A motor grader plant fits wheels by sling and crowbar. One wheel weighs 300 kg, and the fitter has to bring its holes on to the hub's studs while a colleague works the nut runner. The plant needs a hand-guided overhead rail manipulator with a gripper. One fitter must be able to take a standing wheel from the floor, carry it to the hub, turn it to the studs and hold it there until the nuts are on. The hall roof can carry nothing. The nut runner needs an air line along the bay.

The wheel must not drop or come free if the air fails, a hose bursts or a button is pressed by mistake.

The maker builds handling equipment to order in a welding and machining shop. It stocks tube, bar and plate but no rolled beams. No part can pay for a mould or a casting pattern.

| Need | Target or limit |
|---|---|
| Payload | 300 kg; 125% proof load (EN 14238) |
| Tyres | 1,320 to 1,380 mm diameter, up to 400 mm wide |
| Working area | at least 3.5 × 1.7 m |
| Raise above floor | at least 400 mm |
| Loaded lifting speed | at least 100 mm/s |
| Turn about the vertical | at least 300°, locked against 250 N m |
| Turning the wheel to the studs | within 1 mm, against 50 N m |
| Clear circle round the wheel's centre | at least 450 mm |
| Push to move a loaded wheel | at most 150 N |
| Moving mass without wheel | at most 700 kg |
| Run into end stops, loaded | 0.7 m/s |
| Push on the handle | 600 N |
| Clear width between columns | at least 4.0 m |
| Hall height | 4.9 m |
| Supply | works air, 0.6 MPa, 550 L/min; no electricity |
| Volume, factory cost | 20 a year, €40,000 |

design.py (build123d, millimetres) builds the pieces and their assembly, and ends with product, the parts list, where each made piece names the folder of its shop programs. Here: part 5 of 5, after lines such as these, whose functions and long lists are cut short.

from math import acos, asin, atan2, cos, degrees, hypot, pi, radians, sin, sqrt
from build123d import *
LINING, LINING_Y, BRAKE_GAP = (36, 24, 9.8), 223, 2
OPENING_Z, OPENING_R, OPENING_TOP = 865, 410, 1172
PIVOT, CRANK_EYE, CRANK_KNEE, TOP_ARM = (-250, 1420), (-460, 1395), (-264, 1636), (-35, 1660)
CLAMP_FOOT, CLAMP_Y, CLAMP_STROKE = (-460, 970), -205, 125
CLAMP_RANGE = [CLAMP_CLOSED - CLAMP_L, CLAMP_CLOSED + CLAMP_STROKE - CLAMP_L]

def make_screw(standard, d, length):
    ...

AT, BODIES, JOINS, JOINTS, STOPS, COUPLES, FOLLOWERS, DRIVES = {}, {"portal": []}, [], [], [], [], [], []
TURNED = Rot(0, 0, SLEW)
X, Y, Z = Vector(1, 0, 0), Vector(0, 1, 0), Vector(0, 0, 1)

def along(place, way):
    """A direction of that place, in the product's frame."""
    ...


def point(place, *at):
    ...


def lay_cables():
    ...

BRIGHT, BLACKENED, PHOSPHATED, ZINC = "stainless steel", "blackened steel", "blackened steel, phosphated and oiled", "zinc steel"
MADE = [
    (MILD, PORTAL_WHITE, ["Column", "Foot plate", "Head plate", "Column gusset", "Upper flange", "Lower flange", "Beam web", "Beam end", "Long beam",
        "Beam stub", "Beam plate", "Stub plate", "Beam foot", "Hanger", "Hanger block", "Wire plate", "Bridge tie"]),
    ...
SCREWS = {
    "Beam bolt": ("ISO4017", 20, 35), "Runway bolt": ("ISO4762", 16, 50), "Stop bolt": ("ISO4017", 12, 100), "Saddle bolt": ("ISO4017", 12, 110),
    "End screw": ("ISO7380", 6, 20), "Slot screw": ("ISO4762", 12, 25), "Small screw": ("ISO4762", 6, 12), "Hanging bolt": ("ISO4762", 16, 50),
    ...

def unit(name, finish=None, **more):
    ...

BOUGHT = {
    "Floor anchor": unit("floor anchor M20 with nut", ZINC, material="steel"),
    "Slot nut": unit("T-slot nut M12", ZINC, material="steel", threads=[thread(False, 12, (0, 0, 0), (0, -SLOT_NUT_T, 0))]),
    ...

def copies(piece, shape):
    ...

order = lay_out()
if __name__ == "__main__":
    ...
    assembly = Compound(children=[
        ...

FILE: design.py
        *copies("Rod stud screw", make_screw(*SCREWS["Rod stud screw"])),  # Rod stud screw
        *copies("Strut screw", make_screw(*SCREWS["Strut screw"])),  # Strut screw
        *copies("Drum screw", make_screw(*SCREWS["Drum screw"])),  # Drum screw
        *copies("Post screw", make_screw(*SCREWS["Post screw"])),  # Post screw
    ])
    product = {
        "name": "Overhead rail tyre manipulator",
        "yearly": 20,
        "pieces": {
            **{name: {"folder": name.lower().replace(" ", "_"), "material": material, "finish": finish} for material, finish, names in MADE for name in names},
            **{name: unit(f"{standard} M{d}x{length}", ZINC if standard == "ISO4017" else BLACKENED) for name, (standard, d, length) in SCREWS.items()},
            **BOUGHT,
        },
        "bodies": BODIES,
        "joins": JOINS,
        "joints": JOINTS,
        "stops": STOPS,
        "loops": [{"between": ["clamp rod", "clamp"], "at": point(TURNED, CRANK_EYE[0], CLAMP_Y, CRANK_EYE[1]), "axis": list(along(TURNED, Y))}],
        "couples": COUPLES,
        "followers": FOLLOWERS,
        "drives": DRIVES,
        "tools": [{"on": "Frame plate-1", "at": point(TURNED, 0, 135, OPENING_Z), "payload_kg": 300}],
        "carries": [{"on": ["Tyre roller-1", "Tyre roller-2"], "newtons": 2950}],
        # The only supply is works air, 0.6 MPa and 550 L/min, at the filter-regulator with its lockable shut-off valve; nothing is electric.
        # Main: 12 x 8 hose, a 15 x 12 recoil hose on the runway and one on the bridge, through the slew to the reservoir's non-return valve.
        #   A branch feeds the recoil hose of the tool rail.
        # Pilot air and both regulators are fed ahead of the non-return valve. So nothing bleeds the reservoir when the supply is off, and it
        #   keeps the brakes on; its drain cock empties it for repairs.
        # Stop: all pilot air passes the stop button. When that is pressed or the supply fails, the lock valve shuts and holds the lift, the clamp
        #   valve centres and the clamp stands on its check valves, and the brakes go on.
        # Lift: the load valve gives the booster the pressure of one regulator (empty, 0.20 MPa) or of the other (loaded, 0.46 MPa), and stays as it
        #   was last set; 12 mm hose through lowering valve and lock valve to the cylinder. The lock valve also shuts if that hose bursts.
        # Load: the button can only set "loaded", and only with a tyre in the clamp. Its air has to pass the grip valve, which opens when the
        #   closing clamp has stalled and stands at 0.5 MPa, and the sensor, which blocks it when the clamp has stalled at the end of its stroke.
        #   Neither of them can reset the load valve. The button is held until the lift has taken the weight.
        # Lost load: the lost-load valve resets the load valve to "empty" whenever the lift cylinder is under 0.32 MPa, which it is not while a tyre
        #   hangs on it. Its air comes from behind the stop button, so a stop leaves the load valve as it was.
        # Release: the button's air goes to the set-down valve, which senses the lift cylinder by a 6 mm tube. Over 0.24 MPa the tyre still hangs, and
        #   the air only works the lowering valve, which lets the lift sink through its orifice at 50 mm/s. Under 0.24 MPa the floor or the hub has
        #   taken the weight; the load valve is back at "empty", and the air opens the clamp.
        # Clamp: the clamp valve springs to its centre, so the clamp moves only while clamp or release is held, and these get their air from the
        #   enable button under the other hand; two 6 mm tubes in the bundle, to the flow controls and check valves on the cylinder.
        # Brakes: the pilot valve, open until the brake button frees them; one 6 mm tube up through the slew, teed to both cylinders.
        # Each valve and button has one fitting drawn for all the ports at that end
        "cables": lay_cables(),
        "order": order,
        "stands": False,
        "mounted": [name for name in BODIES["portal"] if name.startswith(("Foot plate", "Floor anchor"))],
        "show": [
            {"move": {"lift": -205, "slew": -45, "clamp rod": CLAMP_RANGE[0]}, "seconds": 1},
            {"move": {"bridge": 400}, "seconds": 0.8},
            {"move": {"clamp rod": 72}, "seconds": 0.5},
            {"move": {"lift": 250}, "seconds": 0.8},
            {"move": {"bridge": -500, "trolley": 800, "slew": -135}, "seconds": 1.5},
            {"move": {"front brake": 2 * BRAKE_GAP, "rear brake": 2 * BRAKE_GAP, "handwheel": 540}, "seconds": 0.9},
            {"move": {"clamp rod": 0, "front brake": 0, "rear brake": 0}, "seconds": 0.5},
            {"move": {"bridge": 0, "trolley": 0, "slew": 0, "lift": 0}, "seconds": 1.2},
        ],
        "spec": {
            "grams": 1000 * (485 + 110 + 2200),  # manipulator, bridge, and portal with its rails: all three are estimates
            "loads": [{"on": "Top sleeve-1", "newtons": 1300, "way": [0, 0, 1]}, {"on": "Handle bow-1", "newtons": 600, "way": list(along(TURNED, Y))}],
        },
    }
